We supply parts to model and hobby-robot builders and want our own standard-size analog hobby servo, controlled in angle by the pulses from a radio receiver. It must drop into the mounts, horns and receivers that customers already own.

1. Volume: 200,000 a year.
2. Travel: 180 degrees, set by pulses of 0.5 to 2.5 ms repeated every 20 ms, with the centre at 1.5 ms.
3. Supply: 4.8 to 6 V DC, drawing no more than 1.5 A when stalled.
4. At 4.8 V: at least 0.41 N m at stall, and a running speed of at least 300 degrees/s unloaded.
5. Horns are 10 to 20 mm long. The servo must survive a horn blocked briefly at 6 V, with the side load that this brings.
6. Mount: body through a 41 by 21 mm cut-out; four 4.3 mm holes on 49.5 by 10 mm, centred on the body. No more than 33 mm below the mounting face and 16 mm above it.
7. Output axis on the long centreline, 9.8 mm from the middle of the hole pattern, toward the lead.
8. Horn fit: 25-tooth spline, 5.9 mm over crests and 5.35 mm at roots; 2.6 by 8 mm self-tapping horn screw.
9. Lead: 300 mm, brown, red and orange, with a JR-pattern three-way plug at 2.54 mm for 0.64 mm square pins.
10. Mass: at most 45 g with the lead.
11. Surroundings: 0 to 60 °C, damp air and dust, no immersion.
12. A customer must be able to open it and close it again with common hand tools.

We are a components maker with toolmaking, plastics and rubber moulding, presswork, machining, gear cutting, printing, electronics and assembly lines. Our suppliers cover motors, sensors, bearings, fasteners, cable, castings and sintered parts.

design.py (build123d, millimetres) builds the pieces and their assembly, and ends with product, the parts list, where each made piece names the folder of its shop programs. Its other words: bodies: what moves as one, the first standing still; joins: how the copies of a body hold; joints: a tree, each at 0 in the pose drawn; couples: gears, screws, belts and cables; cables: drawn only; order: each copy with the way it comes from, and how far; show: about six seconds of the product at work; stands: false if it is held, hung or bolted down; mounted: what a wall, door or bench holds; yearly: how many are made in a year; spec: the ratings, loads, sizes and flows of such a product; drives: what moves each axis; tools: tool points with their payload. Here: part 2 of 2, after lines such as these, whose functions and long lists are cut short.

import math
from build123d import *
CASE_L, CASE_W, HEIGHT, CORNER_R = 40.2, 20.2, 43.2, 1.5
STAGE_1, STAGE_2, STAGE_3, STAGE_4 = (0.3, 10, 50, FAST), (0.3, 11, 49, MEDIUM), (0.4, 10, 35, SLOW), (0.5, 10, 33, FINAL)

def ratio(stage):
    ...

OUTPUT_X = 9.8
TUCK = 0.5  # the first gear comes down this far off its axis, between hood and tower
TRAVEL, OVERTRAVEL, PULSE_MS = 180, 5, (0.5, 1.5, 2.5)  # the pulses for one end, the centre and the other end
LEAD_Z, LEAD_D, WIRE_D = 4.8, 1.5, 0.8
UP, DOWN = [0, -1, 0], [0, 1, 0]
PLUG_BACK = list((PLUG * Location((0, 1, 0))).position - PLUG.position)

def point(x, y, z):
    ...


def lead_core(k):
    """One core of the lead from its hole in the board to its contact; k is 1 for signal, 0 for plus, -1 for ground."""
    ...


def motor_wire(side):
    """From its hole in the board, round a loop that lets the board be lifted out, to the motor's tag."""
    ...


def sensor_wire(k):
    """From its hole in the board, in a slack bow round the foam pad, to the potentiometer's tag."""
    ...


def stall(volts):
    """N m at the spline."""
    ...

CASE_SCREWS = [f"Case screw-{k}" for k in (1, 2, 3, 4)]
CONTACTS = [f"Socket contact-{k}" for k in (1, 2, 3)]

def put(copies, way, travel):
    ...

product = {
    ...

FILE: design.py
    "couples": [
        {"follows": "third gear", "drive": "output", "ratio": -ratio(STAGE_4), "between": ["Third gear-1", "Output gear-1"]},
        {"follows": "second gear", "drive": "third gear", "ratio": -ratio(STAGE_3), "between": ["Second gear-1", "Third gear-1"]},
        {"follows": "first gear", "drive": "second gear", "ratio": -ratio(STAGE_2), "between": ["First gear-1", "Second gear-1"]},
        {"follows": "rotor", "drive": "first gear", "ratio": -ratio(STAGE_1), "between": ["Motor pinion-1", "First gear-1"]},
    ],
    # A hobby servo is rated at stall
    "drives": [{"joint": "output", "by": ["Motor-1", "Motor rotor-1"], "rated": stall(4.8), "peak": stall(6), "speed": 353, "brake": False}],
    "tools": [{"on": "Output gear-1", "at": point(OUTPUT_X + 10, 0, HEIGHT), "payload_kg": 4.2}],  # 4.2 kg cm: on a horn, 10 from the axis
    # Supply: one rail of 4.8 to 6 V from the receiver, 1.25 A at stall, by the red and brown cores (26 AWG) to J1.
    # Logic: 3.3 V, 4 mA, from the regulator U2. Signal: pulses of 0.5 to 2.5 ms by the orange core to J1, and through R1 to the controller U1.
    # Motor: bridge Q1 to Q4 (4 A), by two red wires from M1. Potentiometer: across 3.3 V, 0.7 mA, its wiper to U1, by three wires from RV1.
    # A servo of this class has no brake and no stop button: cutting the supply stops it.
    "cables": [
        *[{"d": LEAD_D, "finish": colour, "through": lead_core(k)} for k, colour in ((1, "#f79a32 plastic"), (0, "#e0372a plastic"), (-1, "#55292b plastic"))],
        *[{"d": WIRE_D, "finish": "#c8102e plastic", "through": motor_wire(side)} for side in (1, -1)],
        *[{"d": WIRE_D, "finish": colour, "through": sensor_wire(k)} for k, colour in ((-1, "red plastic"), (0, "yellow plastic"), (1, "green plastic"))],
    ],
    "order": [
        # Deck up; the pressed pins keep the first gear in
        {"put": ["Middle case-1"]},
        {"put": ["First gear-1"], "path": [[TUCK, 0, 0], [0, -16, 0]]},
        put(["Middle pin-1", "End pin-1"], UP, 18),
        # Deck down
        put(["Motor-1", "Motor rotor-1", "Motor pinion-1"], DOWN, 25),
        put(["Potentiometer-1", "Potentiometer shaft-1"], DOWN, 30),
        put(["Potentiometer screw-1"], DOWN, 18),
        # Deck up, on an anvil that bears on the potentiometer's back
        put(["Second gear-1"], UP, 14),
        put(["Output gear-1"], UP, 12),  # pressed home on the tower, with the wiper at mid track and the lug toward the lead
        put(["Third gear-1"], UP, 18),
        {"group": "cover", "steps": [{"put": ["Top cover-1"]}, put(["Output bushing-1"], DOWN, 15)]},
        put(["@cover"], UP, 20),
        # Gripped over the top cover and turned into a nest, so that the gears lie shut in
        {"group": "plug", "steps": [{"put": ["Plug housing-1"]}, put(CONTACTS, PLUG_BACK, 16)]},  # each contact is crimped on its core first
        put(["@plug"], [0, 0, 1], 10),
        # The strain relief is threaded on the lead, all eight wires are soldered, and relief and board go in together
        {"group": "board", "steps": [{"put": ["Control board-1"]}, put(["Insulating pad-1"], UP, 10)]},
        put(["@board"], DOWN, 14),
        put(["Strain relief-1"], DOWN, 8),
        put(["Bottom cover-1"], DOWN, 10),
        put(CASE_SCREWS, DOWN, 34),
        # At the final test the controller finds both stops, and stores its centre and span
        put(["Label-1"], UP, 8),
    ],
    "show": [
        {"move": {"output": TRAVEL / 2}, "seconds": 1.2},
        {"move": {"output": -TRAVEL / 2}, "seconds": 2},
        {"move": {"output": TRAVEL / 4}, "seconds": 1.4},
        {"move": {"output": -TRAVEL / 6}, "seconds": 0.8},
        {"move": {"output": 0}, "seconds": 0.6},
    ],
    "stands": False,
    "mounted": ["Top cover-1"],
    "spec": {"grams": 38.1, "volts": 6, "watts": 7.5,  # the mass includes about 3 g of lead
             "size": [None, HEIGHT, CASE_W],
             "work": [{"drive": "output", "by": "motor", "out": "output", "travel": TRAVEL, "newtons": 412, "rated": round(1000 * stall(4.8))}],  # the motor, taken at the output
             "loads": [{"joint": "output", "newton_metres": 0.412}]},
}
